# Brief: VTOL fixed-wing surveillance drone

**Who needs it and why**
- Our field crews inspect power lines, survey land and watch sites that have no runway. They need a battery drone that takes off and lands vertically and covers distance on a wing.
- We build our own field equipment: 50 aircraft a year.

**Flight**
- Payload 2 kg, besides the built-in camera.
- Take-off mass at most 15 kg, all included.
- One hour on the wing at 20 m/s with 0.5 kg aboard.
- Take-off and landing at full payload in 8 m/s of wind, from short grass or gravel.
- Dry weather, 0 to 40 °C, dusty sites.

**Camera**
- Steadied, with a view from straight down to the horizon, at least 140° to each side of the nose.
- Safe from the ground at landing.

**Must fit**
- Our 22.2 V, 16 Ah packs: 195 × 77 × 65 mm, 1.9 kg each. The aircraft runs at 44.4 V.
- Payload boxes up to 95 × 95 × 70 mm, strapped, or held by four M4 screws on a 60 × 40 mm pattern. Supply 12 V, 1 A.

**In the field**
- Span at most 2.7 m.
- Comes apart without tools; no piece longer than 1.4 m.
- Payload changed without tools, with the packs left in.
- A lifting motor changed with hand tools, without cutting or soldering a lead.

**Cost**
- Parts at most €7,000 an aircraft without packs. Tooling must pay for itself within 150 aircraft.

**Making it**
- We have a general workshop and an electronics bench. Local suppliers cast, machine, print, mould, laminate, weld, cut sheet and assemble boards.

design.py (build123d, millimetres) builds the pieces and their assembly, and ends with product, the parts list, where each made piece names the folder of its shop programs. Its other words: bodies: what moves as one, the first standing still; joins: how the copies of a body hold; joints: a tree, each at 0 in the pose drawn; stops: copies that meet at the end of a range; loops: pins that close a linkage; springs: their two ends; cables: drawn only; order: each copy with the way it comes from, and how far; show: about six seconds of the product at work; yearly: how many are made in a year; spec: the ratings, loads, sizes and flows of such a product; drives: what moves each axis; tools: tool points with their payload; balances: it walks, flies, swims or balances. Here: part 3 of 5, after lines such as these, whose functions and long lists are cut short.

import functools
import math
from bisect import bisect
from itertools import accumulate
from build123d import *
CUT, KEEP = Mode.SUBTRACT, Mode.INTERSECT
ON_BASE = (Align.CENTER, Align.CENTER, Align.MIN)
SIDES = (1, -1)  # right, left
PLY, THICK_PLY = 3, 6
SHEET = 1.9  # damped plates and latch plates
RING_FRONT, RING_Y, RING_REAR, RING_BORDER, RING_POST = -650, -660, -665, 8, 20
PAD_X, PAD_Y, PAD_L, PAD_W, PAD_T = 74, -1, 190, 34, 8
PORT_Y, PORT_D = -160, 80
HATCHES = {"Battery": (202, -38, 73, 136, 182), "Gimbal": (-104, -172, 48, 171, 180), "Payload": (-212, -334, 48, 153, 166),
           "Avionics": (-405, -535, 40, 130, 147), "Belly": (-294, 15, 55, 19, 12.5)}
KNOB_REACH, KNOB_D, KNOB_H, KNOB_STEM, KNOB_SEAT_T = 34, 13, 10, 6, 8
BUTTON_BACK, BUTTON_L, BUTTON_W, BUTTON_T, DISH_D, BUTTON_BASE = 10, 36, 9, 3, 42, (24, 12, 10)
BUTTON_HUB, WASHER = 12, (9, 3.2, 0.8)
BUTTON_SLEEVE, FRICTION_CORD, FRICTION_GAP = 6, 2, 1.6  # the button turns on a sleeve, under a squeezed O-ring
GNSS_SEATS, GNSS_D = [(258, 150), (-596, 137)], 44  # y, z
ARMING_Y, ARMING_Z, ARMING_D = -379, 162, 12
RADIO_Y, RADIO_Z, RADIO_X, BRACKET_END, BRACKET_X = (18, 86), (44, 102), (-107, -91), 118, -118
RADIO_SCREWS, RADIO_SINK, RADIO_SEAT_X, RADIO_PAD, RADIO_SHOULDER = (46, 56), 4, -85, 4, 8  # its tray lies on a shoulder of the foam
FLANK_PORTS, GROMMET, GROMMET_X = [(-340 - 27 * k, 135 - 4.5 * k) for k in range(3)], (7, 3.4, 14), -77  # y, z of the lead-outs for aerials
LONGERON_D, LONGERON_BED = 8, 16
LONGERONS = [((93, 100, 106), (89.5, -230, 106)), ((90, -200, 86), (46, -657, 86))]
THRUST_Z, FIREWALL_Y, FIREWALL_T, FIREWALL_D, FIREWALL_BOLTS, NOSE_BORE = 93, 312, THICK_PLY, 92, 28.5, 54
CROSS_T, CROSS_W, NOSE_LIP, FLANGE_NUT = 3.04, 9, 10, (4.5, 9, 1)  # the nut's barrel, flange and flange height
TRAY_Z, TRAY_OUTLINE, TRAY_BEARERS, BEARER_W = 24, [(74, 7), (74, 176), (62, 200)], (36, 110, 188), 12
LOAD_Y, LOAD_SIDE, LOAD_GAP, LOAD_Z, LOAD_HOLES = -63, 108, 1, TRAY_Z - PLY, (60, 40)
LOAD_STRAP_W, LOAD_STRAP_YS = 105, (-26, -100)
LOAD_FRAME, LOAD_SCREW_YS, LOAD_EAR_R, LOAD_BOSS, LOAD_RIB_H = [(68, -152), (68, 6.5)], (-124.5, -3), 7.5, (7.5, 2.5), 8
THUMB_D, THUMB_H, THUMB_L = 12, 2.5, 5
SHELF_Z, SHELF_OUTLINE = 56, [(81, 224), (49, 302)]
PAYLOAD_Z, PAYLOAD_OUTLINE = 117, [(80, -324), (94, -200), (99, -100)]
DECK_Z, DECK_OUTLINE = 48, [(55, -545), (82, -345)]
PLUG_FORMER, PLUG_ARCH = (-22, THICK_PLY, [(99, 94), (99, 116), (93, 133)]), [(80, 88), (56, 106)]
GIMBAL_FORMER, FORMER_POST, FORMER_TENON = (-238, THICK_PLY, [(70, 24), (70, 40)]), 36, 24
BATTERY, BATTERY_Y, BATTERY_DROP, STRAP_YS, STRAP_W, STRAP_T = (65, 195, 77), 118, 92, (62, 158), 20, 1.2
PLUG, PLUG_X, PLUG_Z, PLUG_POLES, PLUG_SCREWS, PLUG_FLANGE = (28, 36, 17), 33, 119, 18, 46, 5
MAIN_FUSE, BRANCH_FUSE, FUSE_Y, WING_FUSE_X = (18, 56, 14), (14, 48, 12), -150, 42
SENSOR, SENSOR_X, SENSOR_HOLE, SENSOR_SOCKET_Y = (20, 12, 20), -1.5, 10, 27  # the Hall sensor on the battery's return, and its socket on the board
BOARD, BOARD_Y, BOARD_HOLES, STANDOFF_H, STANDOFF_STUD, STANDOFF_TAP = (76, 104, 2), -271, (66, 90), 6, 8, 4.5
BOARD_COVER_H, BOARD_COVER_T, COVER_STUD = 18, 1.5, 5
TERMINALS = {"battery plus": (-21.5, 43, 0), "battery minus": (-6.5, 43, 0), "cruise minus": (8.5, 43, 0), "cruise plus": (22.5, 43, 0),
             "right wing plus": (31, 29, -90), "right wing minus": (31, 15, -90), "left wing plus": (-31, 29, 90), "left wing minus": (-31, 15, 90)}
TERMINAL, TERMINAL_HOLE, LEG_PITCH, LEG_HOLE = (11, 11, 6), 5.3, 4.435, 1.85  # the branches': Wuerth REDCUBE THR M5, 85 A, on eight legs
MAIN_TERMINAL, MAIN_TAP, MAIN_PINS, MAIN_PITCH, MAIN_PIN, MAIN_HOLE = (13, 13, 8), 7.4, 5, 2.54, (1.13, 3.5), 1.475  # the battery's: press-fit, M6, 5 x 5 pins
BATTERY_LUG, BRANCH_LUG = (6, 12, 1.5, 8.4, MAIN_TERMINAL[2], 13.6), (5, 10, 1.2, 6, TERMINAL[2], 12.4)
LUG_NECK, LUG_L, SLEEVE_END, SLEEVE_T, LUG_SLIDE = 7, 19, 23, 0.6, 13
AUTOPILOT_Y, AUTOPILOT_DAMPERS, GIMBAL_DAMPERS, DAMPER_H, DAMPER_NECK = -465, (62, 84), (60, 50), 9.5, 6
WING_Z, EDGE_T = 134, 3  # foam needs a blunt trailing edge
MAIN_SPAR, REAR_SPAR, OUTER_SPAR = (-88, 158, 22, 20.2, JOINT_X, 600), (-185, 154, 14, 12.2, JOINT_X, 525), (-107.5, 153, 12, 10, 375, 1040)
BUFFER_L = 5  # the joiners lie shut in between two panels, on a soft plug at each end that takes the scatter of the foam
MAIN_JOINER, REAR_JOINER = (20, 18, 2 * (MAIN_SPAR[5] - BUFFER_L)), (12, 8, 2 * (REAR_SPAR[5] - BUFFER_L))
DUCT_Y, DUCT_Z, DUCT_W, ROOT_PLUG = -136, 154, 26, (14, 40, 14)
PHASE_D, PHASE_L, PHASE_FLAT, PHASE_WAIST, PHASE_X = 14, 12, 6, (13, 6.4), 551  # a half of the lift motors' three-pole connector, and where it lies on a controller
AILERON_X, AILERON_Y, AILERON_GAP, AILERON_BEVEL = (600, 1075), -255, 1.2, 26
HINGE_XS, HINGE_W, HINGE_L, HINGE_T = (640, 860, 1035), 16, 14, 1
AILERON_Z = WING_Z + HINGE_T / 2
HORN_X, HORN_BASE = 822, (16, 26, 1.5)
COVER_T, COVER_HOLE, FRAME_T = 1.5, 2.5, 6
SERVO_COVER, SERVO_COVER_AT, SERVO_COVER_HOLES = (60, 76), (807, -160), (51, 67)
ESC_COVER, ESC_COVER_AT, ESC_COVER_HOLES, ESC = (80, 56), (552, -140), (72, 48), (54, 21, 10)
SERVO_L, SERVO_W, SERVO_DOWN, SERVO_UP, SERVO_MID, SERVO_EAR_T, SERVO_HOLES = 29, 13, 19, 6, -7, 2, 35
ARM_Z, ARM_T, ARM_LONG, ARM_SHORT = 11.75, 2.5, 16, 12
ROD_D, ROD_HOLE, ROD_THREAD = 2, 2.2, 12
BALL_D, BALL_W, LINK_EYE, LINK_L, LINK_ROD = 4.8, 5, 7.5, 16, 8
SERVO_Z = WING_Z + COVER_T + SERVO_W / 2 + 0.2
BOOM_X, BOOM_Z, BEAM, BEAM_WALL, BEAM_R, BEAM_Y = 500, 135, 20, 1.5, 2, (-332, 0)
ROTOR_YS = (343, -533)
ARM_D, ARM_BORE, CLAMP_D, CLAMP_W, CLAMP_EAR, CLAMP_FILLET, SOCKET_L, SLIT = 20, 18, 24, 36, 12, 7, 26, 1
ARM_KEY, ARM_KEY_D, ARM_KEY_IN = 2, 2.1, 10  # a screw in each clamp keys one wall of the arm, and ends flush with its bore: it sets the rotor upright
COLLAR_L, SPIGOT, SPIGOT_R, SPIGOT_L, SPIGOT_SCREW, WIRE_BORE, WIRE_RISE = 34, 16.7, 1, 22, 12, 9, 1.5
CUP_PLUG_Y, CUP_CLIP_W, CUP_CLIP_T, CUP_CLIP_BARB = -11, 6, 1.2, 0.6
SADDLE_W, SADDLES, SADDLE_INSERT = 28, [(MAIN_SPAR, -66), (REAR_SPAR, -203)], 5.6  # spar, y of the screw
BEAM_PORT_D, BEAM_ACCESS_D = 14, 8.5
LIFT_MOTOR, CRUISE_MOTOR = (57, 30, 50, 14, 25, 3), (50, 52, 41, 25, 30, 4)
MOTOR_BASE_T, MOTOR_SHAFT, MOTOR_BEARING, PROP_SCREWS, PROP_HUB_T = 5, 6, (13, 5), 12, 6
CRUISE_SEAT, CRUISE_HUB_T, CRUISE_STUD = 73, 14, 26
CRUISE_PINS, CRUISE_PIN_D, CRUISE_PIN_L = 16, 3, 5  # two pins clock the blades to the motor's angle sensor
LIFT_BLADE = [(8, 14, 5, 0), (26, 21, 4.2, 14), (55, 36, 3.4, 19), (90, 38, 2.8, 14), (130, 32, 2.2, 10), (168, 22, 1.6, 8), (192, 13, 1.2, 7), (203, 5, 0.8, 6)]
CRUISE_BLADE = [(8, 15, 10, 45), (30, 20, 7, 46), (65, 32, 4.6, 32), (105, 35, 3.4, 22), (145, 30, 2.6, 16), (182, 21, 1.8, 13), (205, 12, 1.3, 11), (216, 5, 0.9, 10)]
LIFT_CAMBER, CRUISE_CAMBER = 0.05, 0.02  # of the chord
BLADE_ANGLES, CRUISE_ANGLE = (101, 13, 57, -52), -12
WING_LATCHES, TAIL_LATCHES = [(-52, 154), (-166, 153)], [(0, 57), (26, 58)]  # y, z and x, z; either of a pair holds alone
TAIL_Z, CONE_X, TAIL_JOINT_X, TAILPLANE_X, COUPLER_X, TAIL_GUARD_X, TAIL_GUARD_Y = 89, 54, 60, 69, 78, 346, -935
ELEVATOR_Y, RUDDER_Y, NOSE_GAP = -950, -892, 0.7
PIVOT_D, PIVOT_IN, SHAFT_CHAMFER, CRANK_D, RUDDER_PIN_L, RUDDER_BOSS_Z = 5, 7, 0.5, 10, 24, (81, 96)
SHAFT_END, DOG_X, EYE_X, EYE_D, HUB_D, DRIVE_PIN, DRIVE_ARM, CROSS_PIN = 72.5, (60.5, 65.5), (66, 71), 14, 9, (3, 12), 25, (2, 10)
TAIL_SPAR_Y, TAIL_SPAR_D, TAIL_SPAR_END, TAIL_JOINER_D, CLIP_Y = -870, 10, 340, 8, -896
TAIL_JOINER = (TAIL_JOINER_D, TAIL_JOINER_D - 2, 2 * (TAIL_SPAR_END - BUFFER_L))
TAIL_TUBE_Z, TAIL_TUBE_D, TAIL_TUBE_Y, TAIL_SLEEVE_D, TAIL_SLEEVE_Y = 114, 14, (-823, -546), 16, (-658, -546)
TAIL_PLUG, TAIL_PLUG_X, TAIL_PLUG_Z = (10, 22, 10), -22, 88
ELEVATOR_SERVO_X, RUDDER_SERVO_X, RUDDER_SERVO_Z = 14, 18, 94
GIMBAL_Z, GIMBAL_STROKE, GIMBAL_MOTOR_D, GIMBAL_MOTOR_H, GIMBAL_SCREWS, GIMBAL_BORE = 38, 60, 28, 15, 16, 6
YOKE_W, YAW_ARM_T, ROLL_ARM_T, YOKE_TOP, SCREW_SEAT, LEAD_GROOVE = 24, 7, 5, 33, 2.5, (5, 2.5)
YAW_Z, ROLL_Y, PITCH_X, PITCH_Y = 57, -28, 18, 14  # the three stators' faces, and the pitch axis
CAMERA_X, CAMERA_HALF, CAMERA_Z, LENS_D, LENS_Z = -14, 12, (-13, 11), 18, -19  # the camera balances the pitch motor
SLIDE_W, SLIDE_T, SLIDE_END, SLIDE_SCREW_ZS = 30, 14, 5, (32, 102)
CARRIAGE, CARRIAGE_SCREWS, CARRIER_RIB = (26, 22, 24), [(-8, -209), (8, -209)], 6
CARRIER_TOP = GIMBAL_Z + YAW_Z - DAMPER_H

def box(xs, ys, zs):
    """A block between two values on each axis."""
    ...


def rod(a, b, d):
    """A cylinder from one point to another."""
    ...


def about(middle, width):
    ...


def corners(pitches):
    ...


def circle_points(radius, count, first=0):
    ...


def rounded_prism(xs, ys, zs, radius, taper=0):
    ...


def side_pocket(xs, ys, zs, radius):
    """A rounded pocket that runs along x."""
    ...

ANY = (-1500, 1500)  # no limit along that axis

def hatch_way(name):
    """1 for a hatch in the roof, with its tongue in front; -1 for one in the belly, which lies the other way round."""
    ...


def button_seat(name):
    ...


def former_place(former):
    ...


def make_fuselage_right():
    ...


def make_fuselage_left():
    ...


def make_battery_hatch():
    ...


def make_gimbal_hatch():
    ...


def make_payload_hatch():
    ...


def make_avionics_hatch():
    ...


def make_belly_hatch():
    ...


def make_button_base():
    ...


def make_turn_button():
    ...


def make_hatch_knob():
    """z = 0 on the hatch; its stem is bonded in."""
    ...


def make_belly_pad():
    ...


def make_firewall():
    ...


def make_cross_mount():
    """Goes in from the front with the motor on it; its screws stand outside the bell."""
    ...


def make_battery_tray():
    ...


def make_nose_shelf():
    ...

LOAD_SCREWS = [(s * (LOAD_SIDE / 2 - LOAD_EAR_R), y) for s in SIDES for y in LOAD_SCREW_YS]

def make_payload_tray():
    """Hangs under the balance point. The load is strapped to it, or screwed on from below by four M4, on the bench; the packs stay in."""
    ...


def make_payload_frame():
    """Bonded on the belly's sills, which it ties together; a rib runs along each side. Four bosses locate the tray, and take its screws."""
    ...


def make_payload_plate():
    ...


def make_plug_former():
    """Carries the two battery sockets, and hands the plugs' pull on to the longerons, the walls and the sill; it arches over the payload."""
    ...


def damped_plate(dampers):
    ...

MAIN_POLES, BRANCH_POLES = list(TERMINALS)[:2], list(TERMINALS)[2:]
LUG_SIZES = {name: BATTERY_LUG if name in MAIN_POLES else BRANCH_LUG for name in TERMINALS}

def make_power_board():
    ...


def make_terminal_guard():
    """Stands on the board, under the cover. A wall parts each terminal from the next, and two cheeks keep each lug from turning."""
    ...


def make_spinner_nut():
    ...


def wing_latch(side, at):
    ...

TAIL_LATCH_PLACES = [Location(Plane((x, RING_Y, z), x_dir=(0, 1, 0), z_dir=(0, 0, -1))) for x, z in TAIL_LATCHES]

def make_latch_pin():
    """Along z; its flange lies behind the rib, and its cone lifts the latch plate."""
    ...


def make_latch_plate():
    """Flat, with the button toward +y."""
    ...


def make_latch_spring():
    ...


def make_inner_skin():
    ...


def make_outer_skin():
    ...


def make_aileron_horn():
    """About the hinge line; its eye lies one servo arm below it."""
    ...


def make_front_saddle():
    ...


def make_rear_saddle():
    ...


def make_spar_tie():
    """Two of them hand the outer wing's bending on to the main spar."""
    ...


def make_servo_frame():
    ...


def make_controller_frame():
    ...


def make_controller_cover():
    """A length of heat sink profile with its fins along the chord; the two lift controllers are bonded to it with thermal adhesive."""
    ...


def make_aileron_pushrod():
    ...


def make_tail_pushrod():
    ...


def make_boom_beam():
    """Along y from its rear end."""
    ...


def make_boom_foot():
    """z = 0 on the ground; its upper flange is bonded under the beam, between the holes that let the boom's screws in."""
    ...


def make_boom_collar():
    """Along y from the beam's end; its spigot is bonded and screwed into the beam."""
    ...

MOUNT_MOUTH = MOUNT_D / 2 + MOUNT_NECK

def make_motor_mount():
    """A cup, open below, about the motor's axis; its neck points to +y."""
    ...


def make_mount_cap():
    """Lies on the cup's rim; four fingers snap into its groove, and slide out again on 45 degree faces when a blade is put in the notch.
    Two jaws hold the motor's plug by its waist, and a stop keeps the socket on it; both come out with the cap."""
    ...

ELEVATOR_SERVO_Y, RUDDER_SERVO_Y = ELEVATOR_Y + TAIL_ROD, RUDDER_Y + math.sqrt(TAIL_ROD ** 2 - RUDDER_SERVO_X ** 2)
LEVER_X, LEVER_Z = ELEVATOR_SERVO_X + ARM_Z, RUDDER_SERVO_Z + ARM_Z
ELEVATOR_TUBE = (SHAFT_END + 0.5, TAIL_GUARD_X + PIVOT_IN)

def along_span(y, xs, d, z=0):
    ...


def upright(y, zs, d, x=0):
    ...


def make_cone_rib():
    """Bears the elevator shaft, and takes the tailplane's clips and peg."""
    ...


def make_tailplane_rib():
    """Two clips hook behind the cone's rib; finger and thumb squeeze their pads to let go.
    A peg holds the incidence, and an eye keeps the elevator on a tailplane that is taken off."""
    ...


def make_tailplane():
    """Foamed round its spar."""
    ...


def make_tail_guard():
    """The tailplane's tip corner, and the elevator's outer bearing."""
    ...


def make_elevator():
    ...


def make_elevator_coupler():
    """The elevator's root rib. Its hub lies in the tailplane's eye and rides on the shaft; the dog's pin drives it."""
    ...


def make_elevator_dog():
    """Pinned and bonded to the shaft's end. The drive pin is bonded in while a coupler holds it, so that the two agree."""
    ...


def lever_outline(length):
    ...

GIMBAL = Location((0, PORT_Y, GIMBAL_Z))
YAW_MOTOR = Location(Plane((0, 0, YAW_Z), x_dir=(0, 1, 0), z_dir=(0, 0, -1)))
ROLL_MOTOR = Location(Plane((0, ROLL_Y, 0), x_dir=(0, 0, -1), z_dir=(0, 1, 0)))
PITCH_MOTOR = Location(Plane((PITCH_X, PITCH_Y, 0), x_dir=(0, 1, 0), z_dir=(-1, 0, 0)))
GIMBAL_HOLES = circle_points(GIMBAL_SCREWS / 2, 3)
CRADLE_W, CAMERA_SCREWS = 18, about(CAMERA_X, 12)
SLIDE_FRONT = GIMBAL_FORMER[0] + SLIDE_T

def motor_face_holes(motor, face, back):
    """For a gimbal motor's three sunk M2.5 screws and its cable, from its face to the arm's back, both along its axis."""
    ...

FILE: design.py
def make_gimbal_carrier():
    """A ribbed deck under the slide's carriage, on which the dampers stand."""
    with BuildSketch(Plane.XY.offset(CARRIER_TOP)) as plan:
        with Locations((0, PORT_Y)):
            RectangleRounded(GIMBAL_DAMPERS[0] + 16, GIMBAL_DAMPERS[1] + 16, 8)
            Rectangle(SLIDE_W, PORT_Y - CARRIAGE_SCREWS[0][1] + 6, align=(Align.CENTER, Align.MAX))
    with BuildPart() as carrier:
        extrude(plan.sketch, amount=-PLY - CARRIER_RIB)
        with BuildSketch(Plane.XY.offset(CARRIER_TOP - PLY)):
            add(Face(plan.sketch_local.wire().offset_2d(-2)))
            with Locations((0, PORT_Y)):
                with Locations((-SLIDE_W / 2 + 1, 0), (SLIDE_W / 2 - 1, 0)):
                    Rectangle(2, GIMBAL_DAMPERS[1] + 24, mode=CUT)  # the neck's ribs run on to the front
                Circle(GIMBAL_MOTOR_D / 2 + 6, mode=CUT)
        extrude(amount=-CARRIER_RIB, mode=CUT)
        add(upright(PORT_Y, (0, CARRIER_TOP), GIMBAL_MOTOR_D + 8), mode=CUT)
        add([upright(PORT_Y + y, (0, CARRIER_TOP), DAMPER_NECK, x) for x, y in corners(GIMBAL_DAMPERS)], mode=CUT)
        add([upright(y, (0, CARRIER_TOP), 3.4, x) for x, y in CARRIAGE_SCREWS], mode=CUT)
    return carrier.part


def make_gimbal_plate():
    with BuildPart() as plate:
        with BuildSketch():
            add(damped_plate(GIMBAL_DAMPERS))
            Circle(GIMBAL_BORE / 2 + 1, mode=CUT)
            with PolarLocations(GIMBAL_SCREWS / 2, 3, 90):
                Circle(1.45, mode=CUT)
            with Locations((-25, 0)):
                RectangleRounded(14, 28, 5, mode=CUT)
        extrude(amount=SHEET)
    return plate.part


def bent_arm(plane, corner, end, thickness, width):
    """An L of even thickness with a round bend: from the plane's y axis to the outer corner, and on to y = end."""
    x, y = corner
    t_x, t_y = (math.copysign(thickness, v) for v in corner)
    with BuildPart() as arm:
        with BuildSketch(plane) as side:
            Polygon((0, y), (x, y), (x, end), (x - t_x, end), (x - t_x, y - t_y), (0, y - t_y), align=None)
            for point, radius in (((x, y), 11), ((x - t_x, y - t_y), 11 - thickness)):
                fillet(side.vertices().sort_by_distance((*point, 0))[0], radius)
        extrude(amount=width / 2, both=True)
    return arm.part


def motor_pad(motor, zs):
    return rod((0, 0, zs[0]), (0, 0, zs[1]), YOKE_W).moved(motor)


def make_yaw_arm():
    """The leads lie in a groove round its outside."""
    t, h, corner = YAW_ARM_T, GIMBAL_MOTOR_H, (ROLL_Y - YAW_ARM_T, YOKE_TOP)
    under = YAW_Z - YOKE_TOP + t
    with BuildPart() as arm:
        add(bent_arm(Plane.YZ, corner, 0, t, YOKE_W))
        add([motor_pad(YAW_MOTOR, (h, under)), motor_pad(ROLL_MOTOR, (-t, 0))])
        add(motor_face_holes(YAW_MOTOR, h, under) + motor_face_holes(ROLL_MOTOR, 0, -t), mode=CUT)
        add([bent_arm(Plane.YZ, corner, 0, LEAD_GROOVE[1], LEAD_GROOVE[0]), box(about(0, LEAD_GROOVE[0]), (-YOKE_W, 0), (YOKE_TOP, YOKE_TOP + 5))], mode=CUT)
    return arm.part


def make_roll_arm():
    t, h = ROLL_ARM_T, GIMBAL_MOTOR_H
    with BuildPart() as arm:
        add(bent_arm(Plane.XY, (PITCH_X + t, ROLL_Y + h), PITCH_Y, t, YOKE_W))
        add([motor_pad(ROLL_MOTOR, (h, h + t)), motor_pad(PITCH_MOTOR, (-t, 0))])
        add(motor_face_holes(ROLL_MOTOR, h, h + t) + motor_face_holes(PITCH_MOTOR, 0, -t), mode=CUT)
        add(along_span(-2, (PITCH_X - 4, PITCH_X + t), 6), mode=CUT)  # cable way
    return arm.part


def make_camera_cradle():
    h, side, back = GIMBAL_MOTOR_H, CAMERA_X + CAMERA_HALF, CAMERA_Z[1]
    with BuildPart() as cradle:
        add([motor_pad(PITCH_MOTOR, (h, PITCH_X - side)), box((side, PITCH_X - h), about(PITCH_Y, CRADLE_W), (0, back))])
        add(rounded_prism((CAMERA_SCREWS[0] - 4, PITCH_X - h), about(PITCH_Y, CRADLE_W), (back, back + SCREW_SEAT), 1.5))
        add(motor_face_holes(PITCH_MOTOR, h, PITCH_X - side), mode=CUT)
        add([upright(PITCH_Y, (back, back + SCREW_SEAT), 2.9, x) for x in CAMERA_SCREWS], mode=CUT)
    return cradle.part


# ---------------------------------------------------------------- bought parts

def make_tube(outside, bore, length):
    """Tube, sleeve or washer, along z from 0."""
    with BuildPart() as tube:
        with BuildSketch():
            Circle(outside / 2)
            Circle(bore / 2, mode=CUT)
        extrude(amount=length)
    return tube.part


def make_buffer(outside, bore):
    """z = 0 on the tube's end; its cone leads the tube into the spar."""
    with BuildPart() as plug:
        Cone(outside / 2 - 0.2, outside / 2 - 1.5, BUFFER_L, align=ON_BASE)
        add(upright(0, (-BUFFER_L, 0), bore - 0.1))
    return plug.part


def make_arm(length):
    """Along z from 0; both key holes lie in one wall."""
    with BuildPart() as arm:
        add(make_tube(ARM_D, ARM_BORE, length))
        add([along_span(0, (-ARM_D, 0), ARM_KEY_D, z) for z in (SOCKET_L - ARM_KEY_IN, length - SOCKET_L + ARM_KEY_IN)], mode=CUT)
    return arm.part


def make_motor_base(motor):
    bell, height, stator, _, circle, thread = motor
    with BuildPart() as base:
        with BuildSketch():
            Circle(stator / 2 + 1)
            with PolarLocations(stator * 0.46, 4, 45):
                Circle(stator * 0.19, mode=CUT)  # open between the four arms
        extrude(amount=MOTOR_BASE_T)
        Cylinder(9, height - 6, align=ON_BASE)  # bearing tube
        Cylinder(MOTOR_BEARING[0] / 2 - 1, height, align=ON_BASE, mode=CUT)
        for z in (0, height - 6 - MOTOR_BEARING[1]):
            add(rod((0, 0, z), (0, 0, z + MOTOR_BEARING[1] + 2 * (z == 0)), MOTOR_BEARING[0]), mode=CUT)
        with PolarLocations(circle / 2, 4):
            Cylinder(thread / 2, MOTOR_BASE_T, align=ON_BASE, mode=CUT)
    return base.part


def bearing_heights(motor):
    return 2, motor[1] - 6 - MOTOR_BEARING[1]


def make_motor_bearing():
    with BuildPart() as bearing:
        add(make_tube(MOTOR_BEARING[0], MOTOR_SHAFT, MOTOR_BEARING[1]))
        for z in (0, MOTOR_BEARING[1] - 0.3):
            add(make_tube(MOTOR_BEARING[0] - 2, MOTOR_SHAFT + 2, 0.3).moved(Location((0, 0, z))), mode=CUT)  # shields
    return bearing.part


def make_motor_windings(motor):
    _, height, stator, stack, _, _ = motor
    with BuildPart() as windings:
        with Locations((0, 0, (height - 0.5) / 2)):
            Cylinder(stator / 2, stack)
            Cylinder(stator / 2 - 1.5, min(stack + 8, height - 12.5))  # the coils stand out above and below
            Cylinder(9, height, mode=CUT)
            with PolarLocations(stator * 0.45, 12):
                Box(stator * 0.36, 2, height, mode=CUT)
    return windings.part


def motor_bell(motor):
    bell, height, stator, *_ = motor
    with BuildPart() as rotor:
        with BuildSketch(Plane.XY.offset(MOTOR_BASE_T + 0.5)):
            Circle(bell / 2)
            Circle(stator / 2 + 0.4, mode=CUT)  # steel ring with its magnets
        extrude(amount=height - MOTOR_BASE_T - 3)
        with BuildSketch(Plane.XY.offset(height - 4.5)):
            Circle(bell / 2)
            with PolarLocations(stator / 4 + 5.5, 6, 30):
                RectangleRounded(stator / 2 - 13, 10, 2, mode=CUT)  # air windows
        extrude(amount=2)
        chamfer(rotor.edges().group_by(Axis.Z)[-1].sort_by(SortBy.LENGTH)[-1], 0.8)
        add([rod((0, 0, height - 5.5), (0, 0, height), 20), rod((0, 0, 1), (0, 0, height), MOTOR_SHAFT - 0.04),
             rod((0, 0, 1), (0, 0, 1.95), MOTOR_SHAFT + 2), rod((0, 0, height - 5.95), (0, 0, height), MOTOR_SHAFT + 2)])
    return rotor.part


def make_lift_bell():
    height = LIFT_MOTOR[1]
    with BuildPart() as rotor:
        add(motor_bell(LIFT_MOTOR))
        add(rod((0, 0, height), (0, 0, height + 4), 4))  # propeller face: 4 centre, two M3 at 12
        with Locations((-PROP_SCREWS / 2, 0, height), (PROP_SCREWS / 2, 0, height)):
            Hole(1.5, 5)
    return rotor.part


def make_cruise_bell():
    with BuildPart() as rotor:
        add(motor_bell(CRUISE_MOTOR))
        add([rod((0, 0, CRUISE_MOTOR[1]), (0, 0, CRUISE_SEAT), 13), rod((0, 0, CRUISE_SEAT - 4), (0, 0, CRUISE_SEAT), 22),
             rod((0, 0, CRUISE_SEAT), (0, 0, CRUISE_SEAT + CRUISE_STUD), 6)])  # propeller adapter, M6
        add([upright(0, (CRUISE_SEAT, CRUISE_SEAT + CRUISE_PIN_L), CRUISE_PIN_D, x) for x in about(0, CRUISE_PINS)])
        chamfer(rotor.edges().filter_by_position(Axis.Z, CRUISE_SEAT + CRUISE_PIN_L - 0.1, CRUISE_SEAT + CRUISE_PIN_L + 0.1).filter_by(GeomType.CIRCLE), 0.3)
    return rotor.part


def propeller(rows, camber, hub_t, hand):
    """Two blades along x; hand 1 turns anticlockwise about z, and pulls toward +z."""
    def section(r, chord, thick, pitch):
        c, s = math.cos(math.radians(pitch)), math.sin(math.radians(pitch))
        arch = camber * chord * min((r - rows[0][0]) / 40, 1)
        rise = lambda u, v: v * thick + arch * (0.5 - 4 * u * u)
        point = lambda u, v: Vector(r, hand * (u * chord * c - rise(u, v) * s), hub_t / 2 + u * chord * s + rise(u, v) * c)
        back = [point(u, v) for u, v in ((-0.5, 0.04), (-0.2, 0.42), (0.15, 0.6), (0.42, 0.36), (0.5, 0), (0.42, -0.26), (0.15, -0.4), (-0.2, -0.3), (-0.5, -0.1))]
        return Wire([Edge.make_spline(back, parameters=[0, 1.2, 2.4, 3.4, 4, 4.6, 5.6, 6.8, 8]), Edge.make_line(back[-1], back[0])])

    blade = Solid.make_loft([section(*row) for row in rows])
    with BuildPart() as prop:
        Cylinder(12, hub_t, align=ON_BASE)
        add([blade, blade.rotate(Axis.Z, 180)])
    return prop.part


def make_lift_propeller(hand):
    with BuildPart() as prop:
        add(propeller(LIFT_BLADE, LIFT_CAMBER, PROP_HUB_T, hand))
        Hole(2.025, PROP_HUB_T)
        with GridLocations(PROP_SCREWS, 1, 2, 1):
            Hole(1.6, PROP_HUB_T)
    return prop.part


def make_cruise_propeller():
    with BuildPart() as prop:
        add(propeller(CRUISE_BLADE, CRUISE_CAMBER, CRUISE_HUB_T, 1))
        Hole(3.05, CRUISE_HUB_T)
        add([upright(0, (0, CRUISE_PIN_L + 1), CRUISE_PIN_D + 0.1, x) for x in about(0, CRUISE_PINS)], mode=CUT)
    return prop.part

def make_servo_case():
    with BuildPart() as case:
        add(rounded_prism(about(SERVO_MID, SERVO_L), about(0, SERVO_W), (-SERVO_DOWN, SERVO_UP), 1))
        with BuildSketch():
            with Locations((SERVO_MID, 0)):
                RectangleRounded(SERVO_HOLES + 5, SERVO_W, 1)
                with GridLocations(SERVO_HOLES, 1, 2, 1):
                    Circle(1.2, mode=CUT)
        extrude(amount=SERVO_EAR_T)
        add([upright(0, (SERVO_UP, SERVO_UP + 3), 12), upright(0, (SERVO_UP, SERVO_UP + 3), 6, -7)])  # gear covers
        add(upright(0, (SERVO_UP - 3, SERVO_UP + 3), 5.06), mode=CUT)
    return case.part


def make_servo_arm():
    """The output shaft with its splined arm, which points to +y."""
    top = ARM_Z + ARM_T / 2
    with BuildPart() as arm:
        with BuildSketch(Plane.XY.offset(top - ARM_T)):
            add(lever_outline(ARM_LONG))
            with Locations((0, ARM_SHORT)):
                Circle(ROD_HOLE / 2, mode=CUT)
        extrude(amount=ARM_T)
        add([upright(0, (SERVO_UP - 2.95, top), 5), upright(0, (SERVO_UP + 3.1, top), 8.4), upright(0, (top, top + 1.2), 4)])
    return arm.part


def make_link_ball():
    """About z, with a collar on each side."""
    with BuildPart() as ball:
        Sphere(BALL_D / 2)
        Cylinder(1.7, BALL_W)
        Cylinder(1.05, BALL_W, mode=CUT)
    return ball.part


def make_ball_link():
    """About its ball, with the shank along +x."""
    with BuildPart() as link:
        Cylinder(LINK_EYE / 2, 2.8)
        add([box((0, 6), about(0, 3.4), about(0, 2.8)), along_span(0, (5, LINK_L), 4)])
        Sphere(BALL_D / 2 + 0.01, mode=CUT)
        add(along_span(0, (LINK_ROD - 2, LINK_L), ROD_D), mode=CUT)
    return link.part


def hinge_leaf(fixed):
    """A pinned flat hinge about x: the fixed leaf has the pin and both outer knuckles."""
    way, w = (1 if fixed else -1), HINGE_W / 2
    spans = [(-w, -w / 2), (w / 2, w)] if fixed else [(-w / 2 + 0.1, w / 2 - 0.1)]
    with BuildPart() as leaf:
        add(box((-w, w), (way * 1.4, way * HINGE_L), about(0, HINGE_T)))
        for xs in spans:
            add([box(xs, (0, way * 1.4), about(0, HINGE_T)), along_span(0, xs, 2.2)])
        add(along_span(0, (-w, w), 0.8 if fixed else 0.9), mode=Mode.ADD if fixed else CUT)
    return leaf.part


def make_gimbal_stator():
    with BuildPart() as stator:
        Cylinder(GIMBAL_MOTOR_D / 2, 5, align=ON_BASE)  # holds the magnetic encoder
        Cylinder(GIMBAL_MOTOR_D / 2 - 2, 9.8, align=ON_BASE)
        Hole(GIMBAL_BORE / 2 + 1.03, GIMBAL_MOTOR_H)
        with Locations(*GIMBAL_HOLES):
            Hole(1.25, 4)
    return stator.part


def make_gimbal_rotor():
    with BuildPart() as rotor:
        add(upright(0, (5.4, GIMBAL_MOTOR_H), GIMBAL_MOTOR_D))
        add(upright(0, (5.4, 9.9), GIMBAL_MOTOR_D - 3.4), mode=CUT)
        add(upright(0, (0.5, GIMBAL_MOTOR_H), GIMBAL_BORE + 2))
        with Locations((0, 0, GIMBAL_MOTOR_H)):
            Hole(GIMBAL_BORE / 2, GIMBAL_MOTOR_H)
            with Locations(*GIMBAL_HOLES):
                Hole(1.25, 4)
    return rotor.part


def make_camera():
    """In the gimbal's frame, looking along -z."""
    front, back = CAMERA_Z
    with BuildPart() as camera:
        add(rounded_prism(about(CAMERA_X, 2 * CAMERA_HALF), about(PITCH_Y, 2 * CAMERA_HALF), CAMERA_Z, 3))
        add(upright(PITCH_Y, (LENS_Z, front), LENS_D, CAMERA_X))
        chamfer(camera.edges().group_by(Axis.Z)[0], 0.8)
        add(upright(PITCH_Y, (LENS_Z, LENS_Z + 1), LENS_D - 4, CAMERA_X), mode=CUT)
        add([upright(PITCH_Y, (back - 5, back), 2.5, x) for x in CAMERA_SCREWS], mode=CUT)
    return camera.part


def make_gimbal_slide():
    """The slide's fixed part: a case round the lead screw with a rail, a stop at each end, and the geared motor beside it."""
    back, low, high = GIMBAL_FORMER[0], CARRIER_TOP - GIMBAL_STROKE, CARRIER_TOP + CARRIAGE[2]
    with BuildPart() as slide:
        add(rounded_prism(about(0, SLIDE_W), (back, SLIDE_FRONT), (low - SLIDE_END, high + SLIDE_END), 1))
        add(rounded_prism((SLIDE_W / 2 - 2, SLIDE_W / 2 + 12), (back, SLIDE_FRONT), (high - 40, high + SLIDE_END), 3))
        add([box(about(0, CARRIAGE[0]), (SLIDE_FRONT, SLIDE_FRONT + 7), zs) for zs in ((low - SLIDE_END, low), (high, high + SLIDE_END))])
        extrude(slide_rail(0, low), amount=high - low)
        add([rod((0, back, z), (0, back + 7, z), 3) for z in SLIDE_SCREW_ZS], mode=CUT)
    return slide.part


def slide_rail(play, z):
    """A dovetail."""
    with BuildSketch(Plane.XY.offset(z)) as rail:
        Polygon((-4 - play, SLIDE_FRONT), (4 + play, SLIDE_FRONT), (7 + play, SLIDE_FRONT + 6 + play), (-7 - play, SLIDE_FRONT + 6 + play), align=None)
    return rail.sketch


def make_gimbal_carriage():
    w, l, h = CARRIAGE
    with BuildPart() as carriage:
        add(rounded_prism(about(0, w), (SLIDE_FRONT + 0.2, SLIDE_FRONT + l), (CARRIER_TOP, CARRIER_TOP + h), 1.5))
        extrude(slide_rail(0.05, CARRIER_TOP), amount=h, mode=CUT)
        add([upright(y, (CARRIER_TOP, CARRIER_TOP + 7), 3, x) for x, y in CARRIAGE_SCREWS], mode=CUT)
    return carriage.part


def make_damper():
    """A rubber ball, buttoned through plywood below and sheet above; z = 0 on the plywood."""
    neck, top = DAMPER_NECK / 2, DAMPER_H + SHEET
    with BuildPart() as damper:
        with BuildSketch(Plane.XZ):
            with BuildLine():
                Polyline((4.5, 0), (neck, 0), (neck, -PLY), (4.5, -PLY), (3.5, -PLY - 1.5), (1.5, -PLY - 1.5), (1.5, top + 1.5),
                         (3.5, top + 1.5), (4.5, top), (neck, top), (neck, DAMPER_H), (4.5, DAMPER_H))
                ThreePointArc((4.5, DAMPER_H), (6.5, DAMPER_H / 2), (4.5, 0))
            make_face()
        revolve(axis=Axis.Z)
    return damper.part


def make_module(size, radius=2, fins=0):
    """A cased electronic unit, standing on z = 0; its fins run along y."""
    w, l, h = size
    with BuildPart() as unit:
        add(rounded_prism(about(0, w), about(0, l), (0, h), radius))
        chamfer(unit.edges().group_by(Axis.Z)[-1], 0.8)
        if fins:
            with Locations((0, 0, h)), GridLocations((w - 6) / fins, 1, fins, 1):
                Box((w - 6) / fins / 2, l, 3.6, mode=CUT)
    return unit.part


def make_air_radio():
    size = [b - a for a, b in (RADIO_Z, RADIO_Y, RADIO_X)]
    with BuildPart() as radio:
        add(make_module(size, 4, 8))
        with Locations(*[(x, y, size[2]) for x, y in corners(RADIO_SCREWS)]):
            CounterBoreHole(1.7, 3, RADIO_SINK)
    return radio.part


def make_autopilot():
    with BuildPart() as unit:
        add(make_module((46, 84, 16), 4))
        add(make_module((38, 38, 15), 3).moved(Location((0, 0, 16))))  # the three inertial units
        with Locations((0, -31, 16), (0, 31, 16)), GridLocations(13, 8, 3, 2):
            Box(10, 4, 6, mode=CUT)  # keyed sockets
    return unit.part


def make_battery():
    with BuildPart() as pack:
        Box(*BATTERY, align=ON_BASE)
        fillet(pack.edges(), 4)
    return pack.part


def make_strap(w, h):
    """Shut round a tray and what lies on it; z = 0 under the tray."""
    with BuildPart() as strap:
        with BuildSketch(Plane.XZ):
            with Locations((0, h / 2)):
                RectangleRounded(w + 2 * STRAP_T, h + 2 * STRAP_T, STRAP_T + 0.1)
                Rectangle(w, h, mode=CUT)
            with Locations((w / 2 - 40, h + 1.5 * STRAP_T)):
                Rectangle(60, STRAP_T)  # the hook-and-loop lap
        extrude(amount=STRAP_W / 2, both=True)
    return strap.part


def make_gnss_antenna():
    with BuildPart() as antenna:
        Cylinder(GNSS_D / 2, 14, align=ON_BASE)
        fillet(antenna.edges().group_by(Axis.Z)[-1], 5)
    return antenna.part


def make_arming_button():
    with BuildPart() as button:
        add([upright(0, (-16, 0), ARMING_D), upright(0, (0, 2), ARMING_D + 4), upright(0, (2, 4), 9)])
    return button.part


def make_aerial():
    """An elbow aerial: its SMA stud runs along +x into the bracket, its rod along z."""
    with BuildPart() as aerial:
        add([along_span(0, (0, 8), 6.35), along_span(0, (-9, 0), 9.5), Solid.make_cone(4.2, 2.4, 140, Plane((-5.5, 0, 0)))])
    return aerial.part


def make_whip():
    with BuildPart() as whip:
        add([upright(0, (0, 40), 1.6), upright(0, (33, 48), 4)])
    return whip.part


def make_pitot():
    """Along y; its sensor lies behind the probe."""
    with BuildPart() as pitot:
        add([rod((0, -28, 0), (0, 40, 0), 4), rod((0, -52, 0), (0, -28, 0), 8)])
        fillet(pitot.edges().group_by(Axis.Y)[-1], 1.2)
        add(rod((0, 20, 0), (0, 40, 0), 1.2), mode=CUT)
    return pitot.part


def make_connector(size, plug):
    """One half of a connector that finds its mate by a chamfered nose; the joint face is x = 0, the body on +x."""
    l, w, h = size
    with BuildPart() as half:
        add(box((0, l), about(0, w), about(0, h)))
        if plug:
            add(side_pocket((-6, 0), about(0, w - 5), about(0, h - 5), 2))
            chamfer(half.edges().group_by(Axis.X)[0], 0.8)
        else:
            add(side_pocket((0, 6.3), about(0, w - 4.7), about(0, h - 4.7), 2), mode=CUT)
    return half.part


def make_phase_connector(plug):
    """One half, of the MT60 kind; the joint face is x = 0, the body on +x. A flat, below, keys it, and the fingers grip its waist."""
    with BuildPart() as half:
        with BuildSketch(Plane.YZ):
            Circle(PHASE_D / 2)
            split(bisect_by=Plane.XZ.offset(PHASE_FLAT), keep=Keep.BOTTOM)
        extrude(amount=PHASE_L)
        with BuildSketch(Plane.YZ.offset(PHASE_L / 2)):
            Circle(PHASE_D)
            Circle(PHASE_WAIST[0] / 2, mode=CUT)
        extrude(amount=PHASE_WAIST[1] / 2, both=True, mode=CUT)
        play = 0 if plug else 0.1
        with BuildSketch(Plane.YZ):
            Circle(PHASE_D / 2 - 1.3 + play)
            split(bisect_by=Plane.XZ.offset(PHASE_FLAT - 1.3 + play), keep=Keep.BOTTOM)
        extrude(amount=-6 if plug else 6.3, mode=Mode.ADD if plug else CUT)
        if plug:
            chamfer(half.edges().group_by(Axis.X)[0], 0.6)
    return half.part


def make_battery_socket():
    """Its flange lies behind the former, so that a pull on the plug bears on the wood."""
    xs = (PLUG_FORMER[1], PLUG_FORMER[1] + PLUG_FLANGE)
    with BuildPart() as socket:
        add([make_connector(PLUG, False), side_pocket(xs, about(0, PLUG_SCREWS + 8), about(0, PLUG[2]), 3)])
        add([along_span(y, xs, 3) for y in about(0, PLUG_SCREWS)], mode=CUT)
    return socket.part


def make_current_sensor():
    _, l, h = SENSOR
    with BuildPart() as sensor:
        add(make_module(SENSOR))
        add(rod((0, -l, h / 2), (0, l, h / 2), SENSOR_HOLE), mode=CUT)
    return sensor.part


def make_terminal():
    with BuildPart() as terminal:
        Box(*TERMINAL, align=ON_BASE)
        with Locations((0, 0, -BOARD[2] - 0.5)), GridLocations(LEG_PITCH, LEG_PITCH, 3, 3):
            Box(1.1, 1.1, BOARD[2] + 0.5, align=ON_BASE)
        Cylinder(2.5, 3 * TERMINAL[2], mode=CUT)
    return terminal.part


def make_main_terminal():
    """Its square pins bite into the board's plated holes with their corners."""
    (side, length), top = MAIN_PIN, MAIN_TERMINAL[2]
    with BuildPart() as terminal:
        Box(*MAIN_TERMINAL, align=ON_BASE)
        with Locations((0, 0, -length)), GridLocations(MAIN_PITCH, MAIN_PITCH, MAIN_PINS, MAIN_PINS):
            Box(side, side, length, align=ON_BASE)
        add(upright(0, (top - MAIN_TAP, top), BATTERY_LUG[0]), mode=CUT)
    return terminal.part


def make_lug(screw, ring, thickness, barrel, *_):
    """A ring lug, with its barrel toward +y."""
    with BuildPart() as lug:
        with BuildSketch():
            Circle(ring / 2)
            Rectangle(barrel - 2, LUG_NECK, align=(Align.CENTER, Align.MIN))
            Circle(screw / 2 + 0.15, mode=CUT)
        extrude(amount=thickness)
        add(rod((0, LUG_NECK - 1, barrel / 2), (0, LUG_L, barrel / 2), barrel))
    return lug.part


def make_lug_sleeve(barrel):
    """Shrunk over the barrel and the lead's end, in the lug's frame."""
    ends = [(0, y, barrel / 2) for y in (LUG_NECK, SLEEVE_END)]
    with BuildPart() as sleeve:
        add(rod(*ends, barrel + 2 * SLEEVE_T))
        add(rod(*ends, barrel + 0.02), mode=CUT)
    return sleeve.part


def make_thumb_screw():
    """DIN 653 M3, with a straight knurl."""
    with BuildPart() as screw:
        Cylinder(THUMB_D / 2, THUMB_H, align=ON_BASE)
        chamfer(screw.edges().filter_by(GeomType.CIRCLE), 0.3)
        with PolarLocations(THUMB_D / 2, 24):
            Box(0.6, 0.6, THUMB_H, rotation=(0, 0, 45), align=ON_BASE, mode=CUT)
        add(upright(0, (-THUMB_L, 0), 3))
    return screw.part


HEADS = {2: (3.8, 1.5), 2.5: (4.5, 2), 3: (5.5, 2.5), 4: (7, 3)}  # ISO 4762: head diameter, key


def make_cap_screw(d, length):
    head, key = HEADS[d]
    with BuildPart() as screw:
        add([upright(0, (-length, 0), d), upright(0, (0, d), head)])
        with BuildSketch(Plane.XY.offset(d)):
            RegularPolygon(key / 2, 6, major_radius=False)
        extrude(amount=-d * 0.55, mode=CUT)
    return screw.part


def make_button_screw(d, length):
    r, h = d * 0.95, d * 0.55
    with BuildPart() as screw:
        with BuildSketch(Plane.XZ):
            with BuildLine():
                Polyline((r, h * 0.15), (r, 0), (d / 2, 0), (d / 2, -length), (0, -length), (0, h), (d * 0.39, h))
                RadiusArc((d * 0.39, h), (r, h * 0.15), d * 1.05)
            make_face()
        revolve(axis=Axis.Z)
        with BuildSketch(Plane.XY.offset(h)):
            RegularPolygon(d * 0.32, 6, major_radius=False)
        extrude(amount=-h * 0.6, mode=CUT)
    return screw.part


def make_tapping_screw():
    """2.2 x 6.5, pan head."""
    with BuildPart() as screw:
        with BuildSketch(Plane.XZ):
            Polygon((0, -6.5), (0.2, -6.5), (1.1, -4.7), (1.1, 0), (2.1, 0), (2.1, 1.1), (1.4, 1.8), (0, 1.8), align=None)
        revolve(axis=Axis.Z)
        with Locations((0, 0, 1.8)):
            Box(2.2, 0.5, 2, mode=CUT)
            Box(0.5, 2.2, 2, mode=CUT)
    return screw.part


NUTS = {2: (4, 1.6, 2.2), 3: (5.5, 2.4, 4)}  # across flats, the hexagon's height, the height with a crown


def make_nut(d, crown=True):
    """ISO 10511 with its nylon crown, ISO 4032 without."""
    flats, hexagon, height = NUTS[d]
    with BuildPart() as nut:
        with BuildSketch():
            RegularPolygon(flats / 2, 6, major_radius=False)
        extrude(amount=hexagon)
        if crown:
            Cylinder(flats / 2 - 0.15, height, align=ON_BASE)
        Hole(d / 2, height)
    return nut.part


def make_flange_nut():
    """M3; z = 0 on the wood, with the knurled barrel toward +z."""
    barrel, flange, height = FLANGE_NUT
    with BuildPart() as nut:
        add([upright(0, (0, FIREWALL_T - 0.5), barrel), upright(0, (-height, 0), flange)])
        Cylinder(1.5, 3 * FIREWALL_T, mode=CUT)
    return nut.part


def make_standoff(height, stud):
    """M3: tapped above, with a stud below."""
    with BuildPart() as standoff:
        with BuildSketch():
            RegularPolygon(2.75, 6, major_radius=False)
        extrude(amount=height)
        add(upright(0, (-stud, 0), 3))
        with Locations((0, 0, height)):
            Hole(1.5, STANDOFF_TAP)
    return standoff.part


def make_insert(d, length, outside):
    with BuildPart() as insert:
        add(upright(0, (-length, 0), outside))
        Hole(d / 2, length)
    return insert.part


def make_friction_ring():
    with BuildPart() as ring:
        Torus((BUTTON_SLEEVE + FRICTION_CORD) / 2, FRICTION_CORD / 2)
    return ring.part


def make_cable_bush(hole, wall):
    """z = 0 under its flange."""
    with BuildPart() as bush:
        add([upright(0, (0.1 - wall, 0), hole), upright(0, (0, 1), hole + 2)])
        Hole(hole / 2 - 1, wall)
        fillet(bush.edges().group_by(Axis.Z)[-1].sort_by(SortBy.LENGTH)[0], 0.6)
    return bush.part


def make_dowel(d, length):
    """ISO 2338, along z from 0."""
    with BuildPart() as pin:
        Cylinder(d / 2, length, align=ON_BASE)
        chamfer(pin.edges().filter_by(GeomType.CIRCLE), d / 10)
    return pin.part


def make_spring_pin(d, length):
    """ISO 8752, about its middle."""
    with BuildPart() as pin:
        Cylinder(d / 2, length)
        chamfer(pin.edges().filter_by(GeomType.CIRCLE), d / 10)
        Cylinder(0.3 * d, length, mode=CUT)
        add(box((0, d), about(0, d / 10), ANY), mode=CUT)
    return pin.part


# ---------------------------------------------------------------- where the pieces lie

UP, DOWN, FORE, AFT, RIGHT, LEFT = (0, 0, 1), (0, 0, -1), (0, 1, 0), (0, -1, 0), (1, 0, 0), (-1, 0, 0)
HERE = Location()


def facing(origin, z, x=None):
    return Location(Plane(origin, x_dir=x, z_dir=z))


def turned_over(side, z, thickness=0):
    """A piece as drawn on the right, and turned about y on the left."""
    return Location((0, 0, z + thickness * (side < 0)), (0, 180 * (side < 0), 0))


def spar_places(spar):
    return [facing((s * spar[4], spar[0], spar[1]), (s, 0, 0)) for s in SIDES]


def across(y, z, length):
    return facing((-length / 2, y, z), RIGHT)


def tube_ends(y, z, length):
    return [facing((s * length / 2, y, z), (s, 0, 0)) for s in SIDES]


def longeron_places(ends):
    a, b = ends
    return [facing((s * a[0], *a[1:]), (s * (b[0] - a[0]), b[1] - a[1], b[2] - a[2])) for s in SIDES]


# Lift units: 1 right front, 2 left front, 3 right rear, 4 left rear
LIFTS = [(s, end) for end in (0, 1) for s in SIDES]
LIFT_NAMES = ["right front rotor", "left front rotor", "right rear rotor", "left rear rotor"]
LIFT_PROPS = ["Lift propeller CCW-1", "Lift propeller CW-1", "Lift propeller CW-2", "Lift propeller CCW-2"]
COLLARS = [Location((s * BOOM_X, BEAM_Y[1 - end], BOOM_Z), (0, 0, 180 * end)) for s, end in LIFTS]
MOUNTS = [Location((s * BOOM_X, ROTOR_YS[end], BOOM_Z), (0, 0, 180 - 180 * end)) for s, end in LIFTS]
MOTORS = [mount * Pos(0, 0, CLAMP_D / 2) for mount in MOUNTS]
BELLS = [Location(motor.position, (0, 0, angle)) for motor, angle in zip(MOTORS, BLADE_ANGLES)]
PROPS = [bell * Pos(0, 0, LIFT_MOTOR[1]) for bell in BELLS]
ARM_LENGTHS = [abs(ROTOR_YS[end] - BEAM_Y[1 - end]) - COLLAR_L - MOUNT_MOUTH + 2 * SOCKET_L for end in (0, 1)]
ARMS = [collar * facing((0, COLLAR_L - SOCKET_L, 0), FORE, UP) for collar in COLLARS]
CLAMPS = [(places[k], mouth) for k in range(4) for places, mouth in ((COLLARS, COLLAR_L), (MOUNTS, MOUNT_MOUTH))]
FIREWALL = facing((0, FIREWALL_Y, THRUST_Z), FORE, RIGHT)
CRUISE = FIREWALL * Pos(0, 0, FIREWALL_T + CROSS_T)
CRUISE_BELL = CRUISE * Rot(0, 0, CRUISE_ANGLE)
# Servos: 1 right aileron, 2 left aileron, 3 elevator, 4 rudder
SERVOS = [facing((s * (HORN_X - ARM_Z), SERVO_COVER_AT[1], SERVO_Z), (s, 0, 0), (0, -s, 0)) for s in SIDES]
SERVOS += [facing((ELEVATOR_SERVO_X, ELEVATOR_SERVO_Y, TAIL_Z), RIGHT, FORE), facing((RUDDER_SERVO_X, RUDDER_SERVO_Y, RUDDER_SERVO_Z), UP, AFT)]
ARM_EYES = [(servo * Pos(0, reach, ARM_Z)).position for servo, reach in zip(SERVOS, (ARM_LONG, ARM_LONG, ARM_SHORT, ARM_LONG))]
HORN_EYES = [Vector(s * HORN_X, AILERON_Y, AILERON_Z - ARM_LONG) for s in SIDES]
HORN_EYES += [Vector(LEVER_X, ELEVATOR_Y, TAIL_Z + ARM_SHORT), Vector(ARM_LONG, RUDDER_Y, LEVER_Z)]
BALL_Z = (ARM_T + BALL_W) / 2  # the balls stand on the levers' outer faces
RODS = [facing(a, servo.z_axis.direction, b - a) * Pos(0, 0, BALL_Z) for servo, a, b in zip(SERVOS, ARM_EYES, HORN_EYES)]
LINKS = [place * end for place, a, b in zip(RODS, ARM_EYES, HORN_EYES) for end in (HERE, Location(((b - a).length, 0, 0), (0, 0, 180)))]
HINGES = [Pos(s * x, AILERON_Y, AILERON_Z) for s in SIDES for x in HINGE_XS]
SERVO_COVERS, ESC_COVERS = ([Pos(s * at[0], at[1], WING_Z) for s in SIDES] for at in (SERVO_COVER_AT, ESC_COVER_AT))
# Latches: 1 right wing, 2 left wing, 3 tail; 4 to 6 are their seconds
LATCHES = [place for at, tail in zip(WING_LATCHES, TAIL_LATCH_PLACES) for place in (wing_latch(1, at), wing_latch(-1, at), tail)]
LATCH_NAMES = [f"{name} latch {n}" for n in (1, 2) for name in ("right wing", "left wing", "tail")]
BUTTONS = [button_seat(name) for name in HATCHES]
ROOF_HATCHES = [name for name in HATCHES if hatch_way(name) > 0]
TAIL_SIDES = [turned_over(s, TAIL_Z) for s in SIDES]
GIMBAL_MOTORS = [GIMBAL * motor for motor in (YAW_MOTOR, ROLL_MOTOR, PITCH_MOTOR)]
BOARD_Z = PAYLOAD_Z + PLY + STANDOFF_H
BOARD_TOP = BOARD_Z + BOARD[2]
POLES = {name: Location((x, BOARD_Y + y, BOARD_TOP), (0, 0, angle)) for name, (x, y, angle) in TERMINALS.items()}
LUGS = {name: place * Pos(0, 0, LUG_SIZES[name][4]) for name, place in POLES.items()}
PLUG_FACES = [(s * PLUG_X, PLUG_FORMER[0], PLUG_Z) for s in SIDES]
SOCKET_SCREWS = [facing((x, y, z), FORE) for middle, y, z in PLUG_FACES for x in about(middle, PLUG_SCREWS)]
SLIDE_SCREWS = [facing((0, GIMBAL_FORMER[0] - GIMBAL_FORMER[1], z), AFT) for z in SLIDE_SCREW_ZS]
TAIL_PLUG_FACE = (TAIL_PLUG_X, RING_Y, TAIL_PLUG_Z)
GIMBAL_BOARD, GIMBAL_BOARD_X, LOAD_SOCKET, LOAD_SOCKET_AT = (20, 36, 7), 23, (12, 16, 7), (-61, -142)
CRUISE_ESC, CRUISE_ESC_Y = (36, 72, 16), 264
BOARD_SCREWS = [(x, BOARD_Y + y) for x, y in corners(BOARD_HOLES)]
AUTOPILOT_Z = DECK_Z + PLY + DAMPER_H
ESC_YS = about(ESC_COVER_AT[1], ESC[1] + 2)[::-1]
# The lift leads' connectors, each with its socket toward +x: on the four controllers, then in the four cups
PHASE_JOINTS = [facing((s * PHASE_X, ESC_YS[end], WING_Z + COVER_T + ESC[2] + PHASE_FLAT), UP, (s, 0, 0)) for s, end in LIFTS]
PHASE_JOINTS += [mount * Location((0, CUP_PLUG_Y, PHASE_FLAT - CLAMP_D / 2), (0, 0, 180)) for mount in MOUNTS]
LONGERON_LENGTHS = [math.dist(*ends) for ends in LONGERONS]
TAIL_SLEEVE = (TAIL_SLEEVE_D, TAIL_TUBE_D + 0.2, TAIL_SLEEVE_Y[1] - TAIL_SLEEVE_Y[0])

if __name__ == "__main__":
    main_spar, rear_spar, outer_spar = (make_tube(d, bore, outer - inner) for _, _, d, bore, inner, outer in (MAIN_SPAR, REAR_SPAR, OUTER_SPAR))
    front_longeron, rear_longeron = (make_tube(LONGERON_D, LONGERON_D - 2, length) for length in LONGERON_LENGTHS)
    front_arm, rear_arm = map(make_arm, ARM_LENGTHS)
    main_buffer, rear_buffer, tail_buffer = (make_buffer(outside, bore) for outside, bore, _ in (MAIN_JOINER, REAR_JOINER, TAIL_JOINER))
    lift_base, lift_windings, lift_bell, bearing = make_motor_base(LIFT_MOTOR), make_motor_windings(LIFT_MOTOR), make_lift_bell(), make_motor_bearing()
    prop_ccw, prop_cw, mount, cap, collar, beam = make_lift_propeller(1), make_lift_propeller(-1), make_motor_mount(), make_mount_cap(), make_boom_collar(), make_boom_beam()
    inner_skin, outer_skin, front_saddle, rear_saddle = make_inner_skin(), make_outer_skin(), make_front_saddle(), make_rear_saddle()
    servo_frame, esc_frame, esc_cover, esc = make_servo_frame(), make_controller_frame(), make_controller_cover(), make_module(ESC)
    servo_case, servo_arm, aileron_rod, tail_rod, horn = make_servo_case(), make_servo_arm(), make_aileron_pushrod(), make_tail_pushrod(), make_aileron_horn()
    fixed_leaf, moving_leaf, socket, plug = hinge_leaf(True), hinge_leaf(False), make_connector(ROOT_PLUG, False), make_connector(ROOT_PLUG, True)
    latch_pin, latch_plate, latch_spring, stop_pin = make_latch_pin(), make_latch_plate(), make_latch_spring(), make_dowel(2, 10)
    cone_rib, tailplane_rib, tailplane, tail_guard = make_cone_rib(), make_tailplane_rib(), make_tailplane(), make_tail_guard()
    elevator, coupler, dog, drive_pin = make_elevator(), make_elevator_coupler(), make_elevator_dog(), make_dowel(*DRIVE_PIN)
    tail_spar = make_tube(TAIL_SPAR_D, TAIL_JOINER_D + 0.2, TAIL_SPAR_END - TAIL_JOINT_X)
    elevator_spar = make_tube(PIVOT_D, PIVOT_D - 2, ELEVATOR_TUBE[1] - ELEVATOR_TUBE[0])
    button_base, button, knob, pad, battery = make_button_base(), make_turn_button(), make_hatch_knob(), make_belly_pad(), make_battery()
    strap, load_strap = make_strap(2 * BATTERY[0] + 1, BATTERY[2] + PLY), make_strap(LOAD_STRAP_W, PLY)
    battery_socket, battery_plug, gnss, aerial, damper = make_battery_socket(), make_connector(PLUG, True), make_gnss_antenna(), make_aerial(), make_damper()
    terminal, battery_lug, branch_lug, branch_fuse = make_terminal(), make_lug(*BATTERY_LUG), make_lug(*BRANCH_LUG), make_module(BRANCH_FUSE)
    main_terminal, battery_sleeve, branch_sleeve = make_main_terminal(), make_lug_sleeve(BATTERY_LUG[3]), make_lug_sleeve(BRANCH_LUG[3])
    phase_socket, phase_plug, thumb_screw = make_phase_connector(False), make_phase_connector(True), make_thumb_screw()
    standoff, cover_standoff = make_standoff(STANDOFF_H, STANDOFF_STUD), make_standoff(BOARD_COVER_H, COVER_STUD)
    gimbal_stator, gimbal_rotor, friction_ring = make_gimbal_stator(), make_gimbal_rotor(), make_friction_ring()
    spar_tie, beam_bush, grommet, boom_foot = make_spar_tie(), make_cable_bush(BEAM_PORT_D, BEAM_WALL), make_tube(*GROMMET), make_boom_foot()
    link, ball, cross_pin = make_ball_link(), make_link_ball(), make_spring_pin(*CROSS_PIN)
    m2x3, m2x10, m25x5, m25x6, m3x5, m3x8, m3x10, m3x12, m3x16, m4x8 = (
        make_cap_screw(*size) for size in ((2, 3), (2, 10), (2.5, 5), (2.5, 6), (3, 5), (3, 8), (3, 10), (3, 12), (3, 16), (4, 8)))
    b3x6, b3x10, b4x8, b5x6, b6x8 = (make_button_screw(*size) for size in ((3, 6), (3, 10), (4, 8), (5, 6), (6, 8)))
    sleeve, washer = make_tube(BUTTON_SLEEVE, 3.2, BUTTON_T + FRICTION_GAP), make_tube(*WASHER)
    tapping, insert3, insert4 = make_tapping_screw(), make_insert(3, 5, 4), make_insert(4, 8, SADDLE_INSERT)
    nut2, nut3, jam_nut, flange_nut = make_nut(2), make_nut(3), make_nut(ROD_D, crown=False), make_flange_nut()

    assembly = Compound(children=[
        HERE * make_fuselage_left(),  # Fuselage left-1
        HERE * make_fuselage_right(),  # Fuselage right-1
        HERE * make_battery_hatch(),  # Battery hatch-1
        HERE * make_gimbal_hatch(),  # Gimbal hatch-1
        HERE * make_payload_hatch(),  # Payload hatch-1
        HERE * make_avionics_hatch(),  # Avionics hatch-1
        HERE * make_belly_hatch(),  # Belly hatch-1
        *[place * button_base for place in BUTTONS],  # Button base
        *[button_seat(name) * Pos(0, KNOB_REACH, 0) * knob for name in ROOF_HATCHES],  # Hatch knob
        *[place * insert3 for place in BUTTONS],  # Button insert
        *[place * button for place in BUTTONS],  # Turn button
        *[place * Pos(0, 0, BUTTON_T + FRICTION_GAP / 2) * friction_ring for place in BUTTONS],  # Friction ring
        *[place * sleeve for place in BUTTONS],  # Button sleeve
        *[place * Pos(0, 0, BUTTON_T + FRICTION_GAP) * washer for place in BUTTONS],  # Button washer
        *[place * Pos(0, 0, BUTTON_T + FRICTION_GAP + WASHER[2]) * b3x10 for place in BUTTONS],  # Button screw
        *[Pos(s * PAD_X, PAD_Y, 0) * pad for s in SIDES],  # Belly pad

        *[place * front_longeron for place in longeron_places(LONGERONS[0])],  # Front longeron
        *[place * rear_longeron for place in longeron_places(LONGERONS[1])],  # Rear longeron
        FIREWALL * make_firewall(),  # Firewall-1
        FIREWALL * Pos(0, 0, FIREWALL_T) * make_cross_mount(),  # Cross mount-1
        *[CRUISE * Pos(x, y, 0) * m3x10 for x, y in circle_points(FIREWALL_BOLTS, 4)],  # Firewall screw
        *[FIREWALL * Pos(x, y, 0) * flange_nut for x, y in circle_points(FIREWALL_BOLTS, 4)],  # Firewall nut
        CRUISE * make_motor_base(CRUISE_MOTOR),  # Cruise motor base-1
        CRUISE * make_motor_windings(CRUISE_MOTOR),  # Cruise motor windings-1
        *[CRUISE * Pos(0, 0, z) * bearing for z in bearing_heights(CRUISE_MOTOR)],  # Cruise motor bearing
        CRUISE_BELL * make_cruise_bell(),  # Cruise motor bell-1
        *[CRUISE * facing((x, y, -CROSS_T), DOWN) * m4x8 for x, y in circle_points(CRUISE_MOTOR[4] / 2, 4)],  # Cruise motor screw
        CRUISE_BELL * Pos(0, 0, CRUISE_SEAT) * make_cruise_propeller(),  # Cruise propeller-1
        CRUISE_BELL * Pos(0, 0, CRUISE_SEAT + CRUISE_HUB_T) * make_spinner_nut(),  # Spinner nut-1
        Pos(0, 0, SHELF_Z) * make_nose_shelf(),  # Nose shelf-1
        Pos(0, CRUISE_ESC_Y, SHELF_Z + PLY) * make_module(CRUISE_ESC, fins=6),  # Cruise controller-1
        Pos(0, 0, TRAY_Z) * make_battery_tray(),  # Battery tray-1
        *[Pos(s * (BATTERY[0] + 1) / 2, BATTERY_Y, TRAY_Z + PLY) * battery for s in SIDES],  # Battery
        *[Pos(0, y, TRAY_Z) * strap for y in STRAP_YS],  # Battery strap
        former_place(PLUG_FORMER) * make_plug_former(),  # Plug former-1
        *[facing(at, UP, AFT) * battery_socket for at in PLUG_FACES],  # Battery socket
        *[facing(at, UP, FORE) * battery_plug for at in PLUG_FACES],  # Battery plug
        *[place * washer for place in SOCKET_SCREWS],  # Socket washer
        *[place * Pos(0, 0, WASHER[2]) * m3x12 for place in SOCKET_SCREWS],  # Socket screw
        Pos(0, 0, TRAY_Z) * make_payload_frame(),  # Payload frame-1
        *[facing((x, y, TRAY_Z - LOAD_BOSS[1]), DOWN) * insert3 for x, y in LOAD_SCREWS],  # Frame insert
        Pos(0, 0, LOAD_Z) * make_payload_tray(),  # Payload tray-1
        *[facing((x, y, LOAD_Z), DOWN) * thumb_screw for x, y in LOAD_SCREWS],  # Tray screw
        *[Pos(0, y, LOAD_Z) * load_strap for y in LOAD_STRAP_YS],  # Payload strap
        Pos(*LOAD_SOCKET_AT, TRAY_Z + PLY) * make_module(LOAD_SOCKET),  # Payload socket-1
        Pos(0, 0, PAYLOAD_Z) * make_payload_plate(),  # Payload plate-1
        Pos(0, BOARD_Y, BOARD_Z) * make_power_board(),  # Power board-1
        *[POLES[name] * main_terminal for name in MAIN_POLES],  # Battery terminal
        *[POLES[name] * terminal for name in BRANCH_POLES],  # Power terminal
        Pos(0, BOARD_Y, BOARD_TOP) * make_terminal_guard(),  # Terminal guard-1
        *[LUGS[name] * battery_lug for name in MAIN_POLES],  # Battery lug
        *[LUGS[name] * battery_sleeve for name in MAIN_POLES],  # Battery lug sleeve
        *[LUGS[name] * Pos(0, 0, BATTERY_LUG[2]) * b6x8 for name in MAIN_POLES],  # Battery lug screw
        *[LUGS[name] * branch_lug for name in BRANCH_POLES],  # Branch lug
        *[LUGS[name] * branch_sleeve for name in BRANCH_POLES],  # Branch lug sleeve
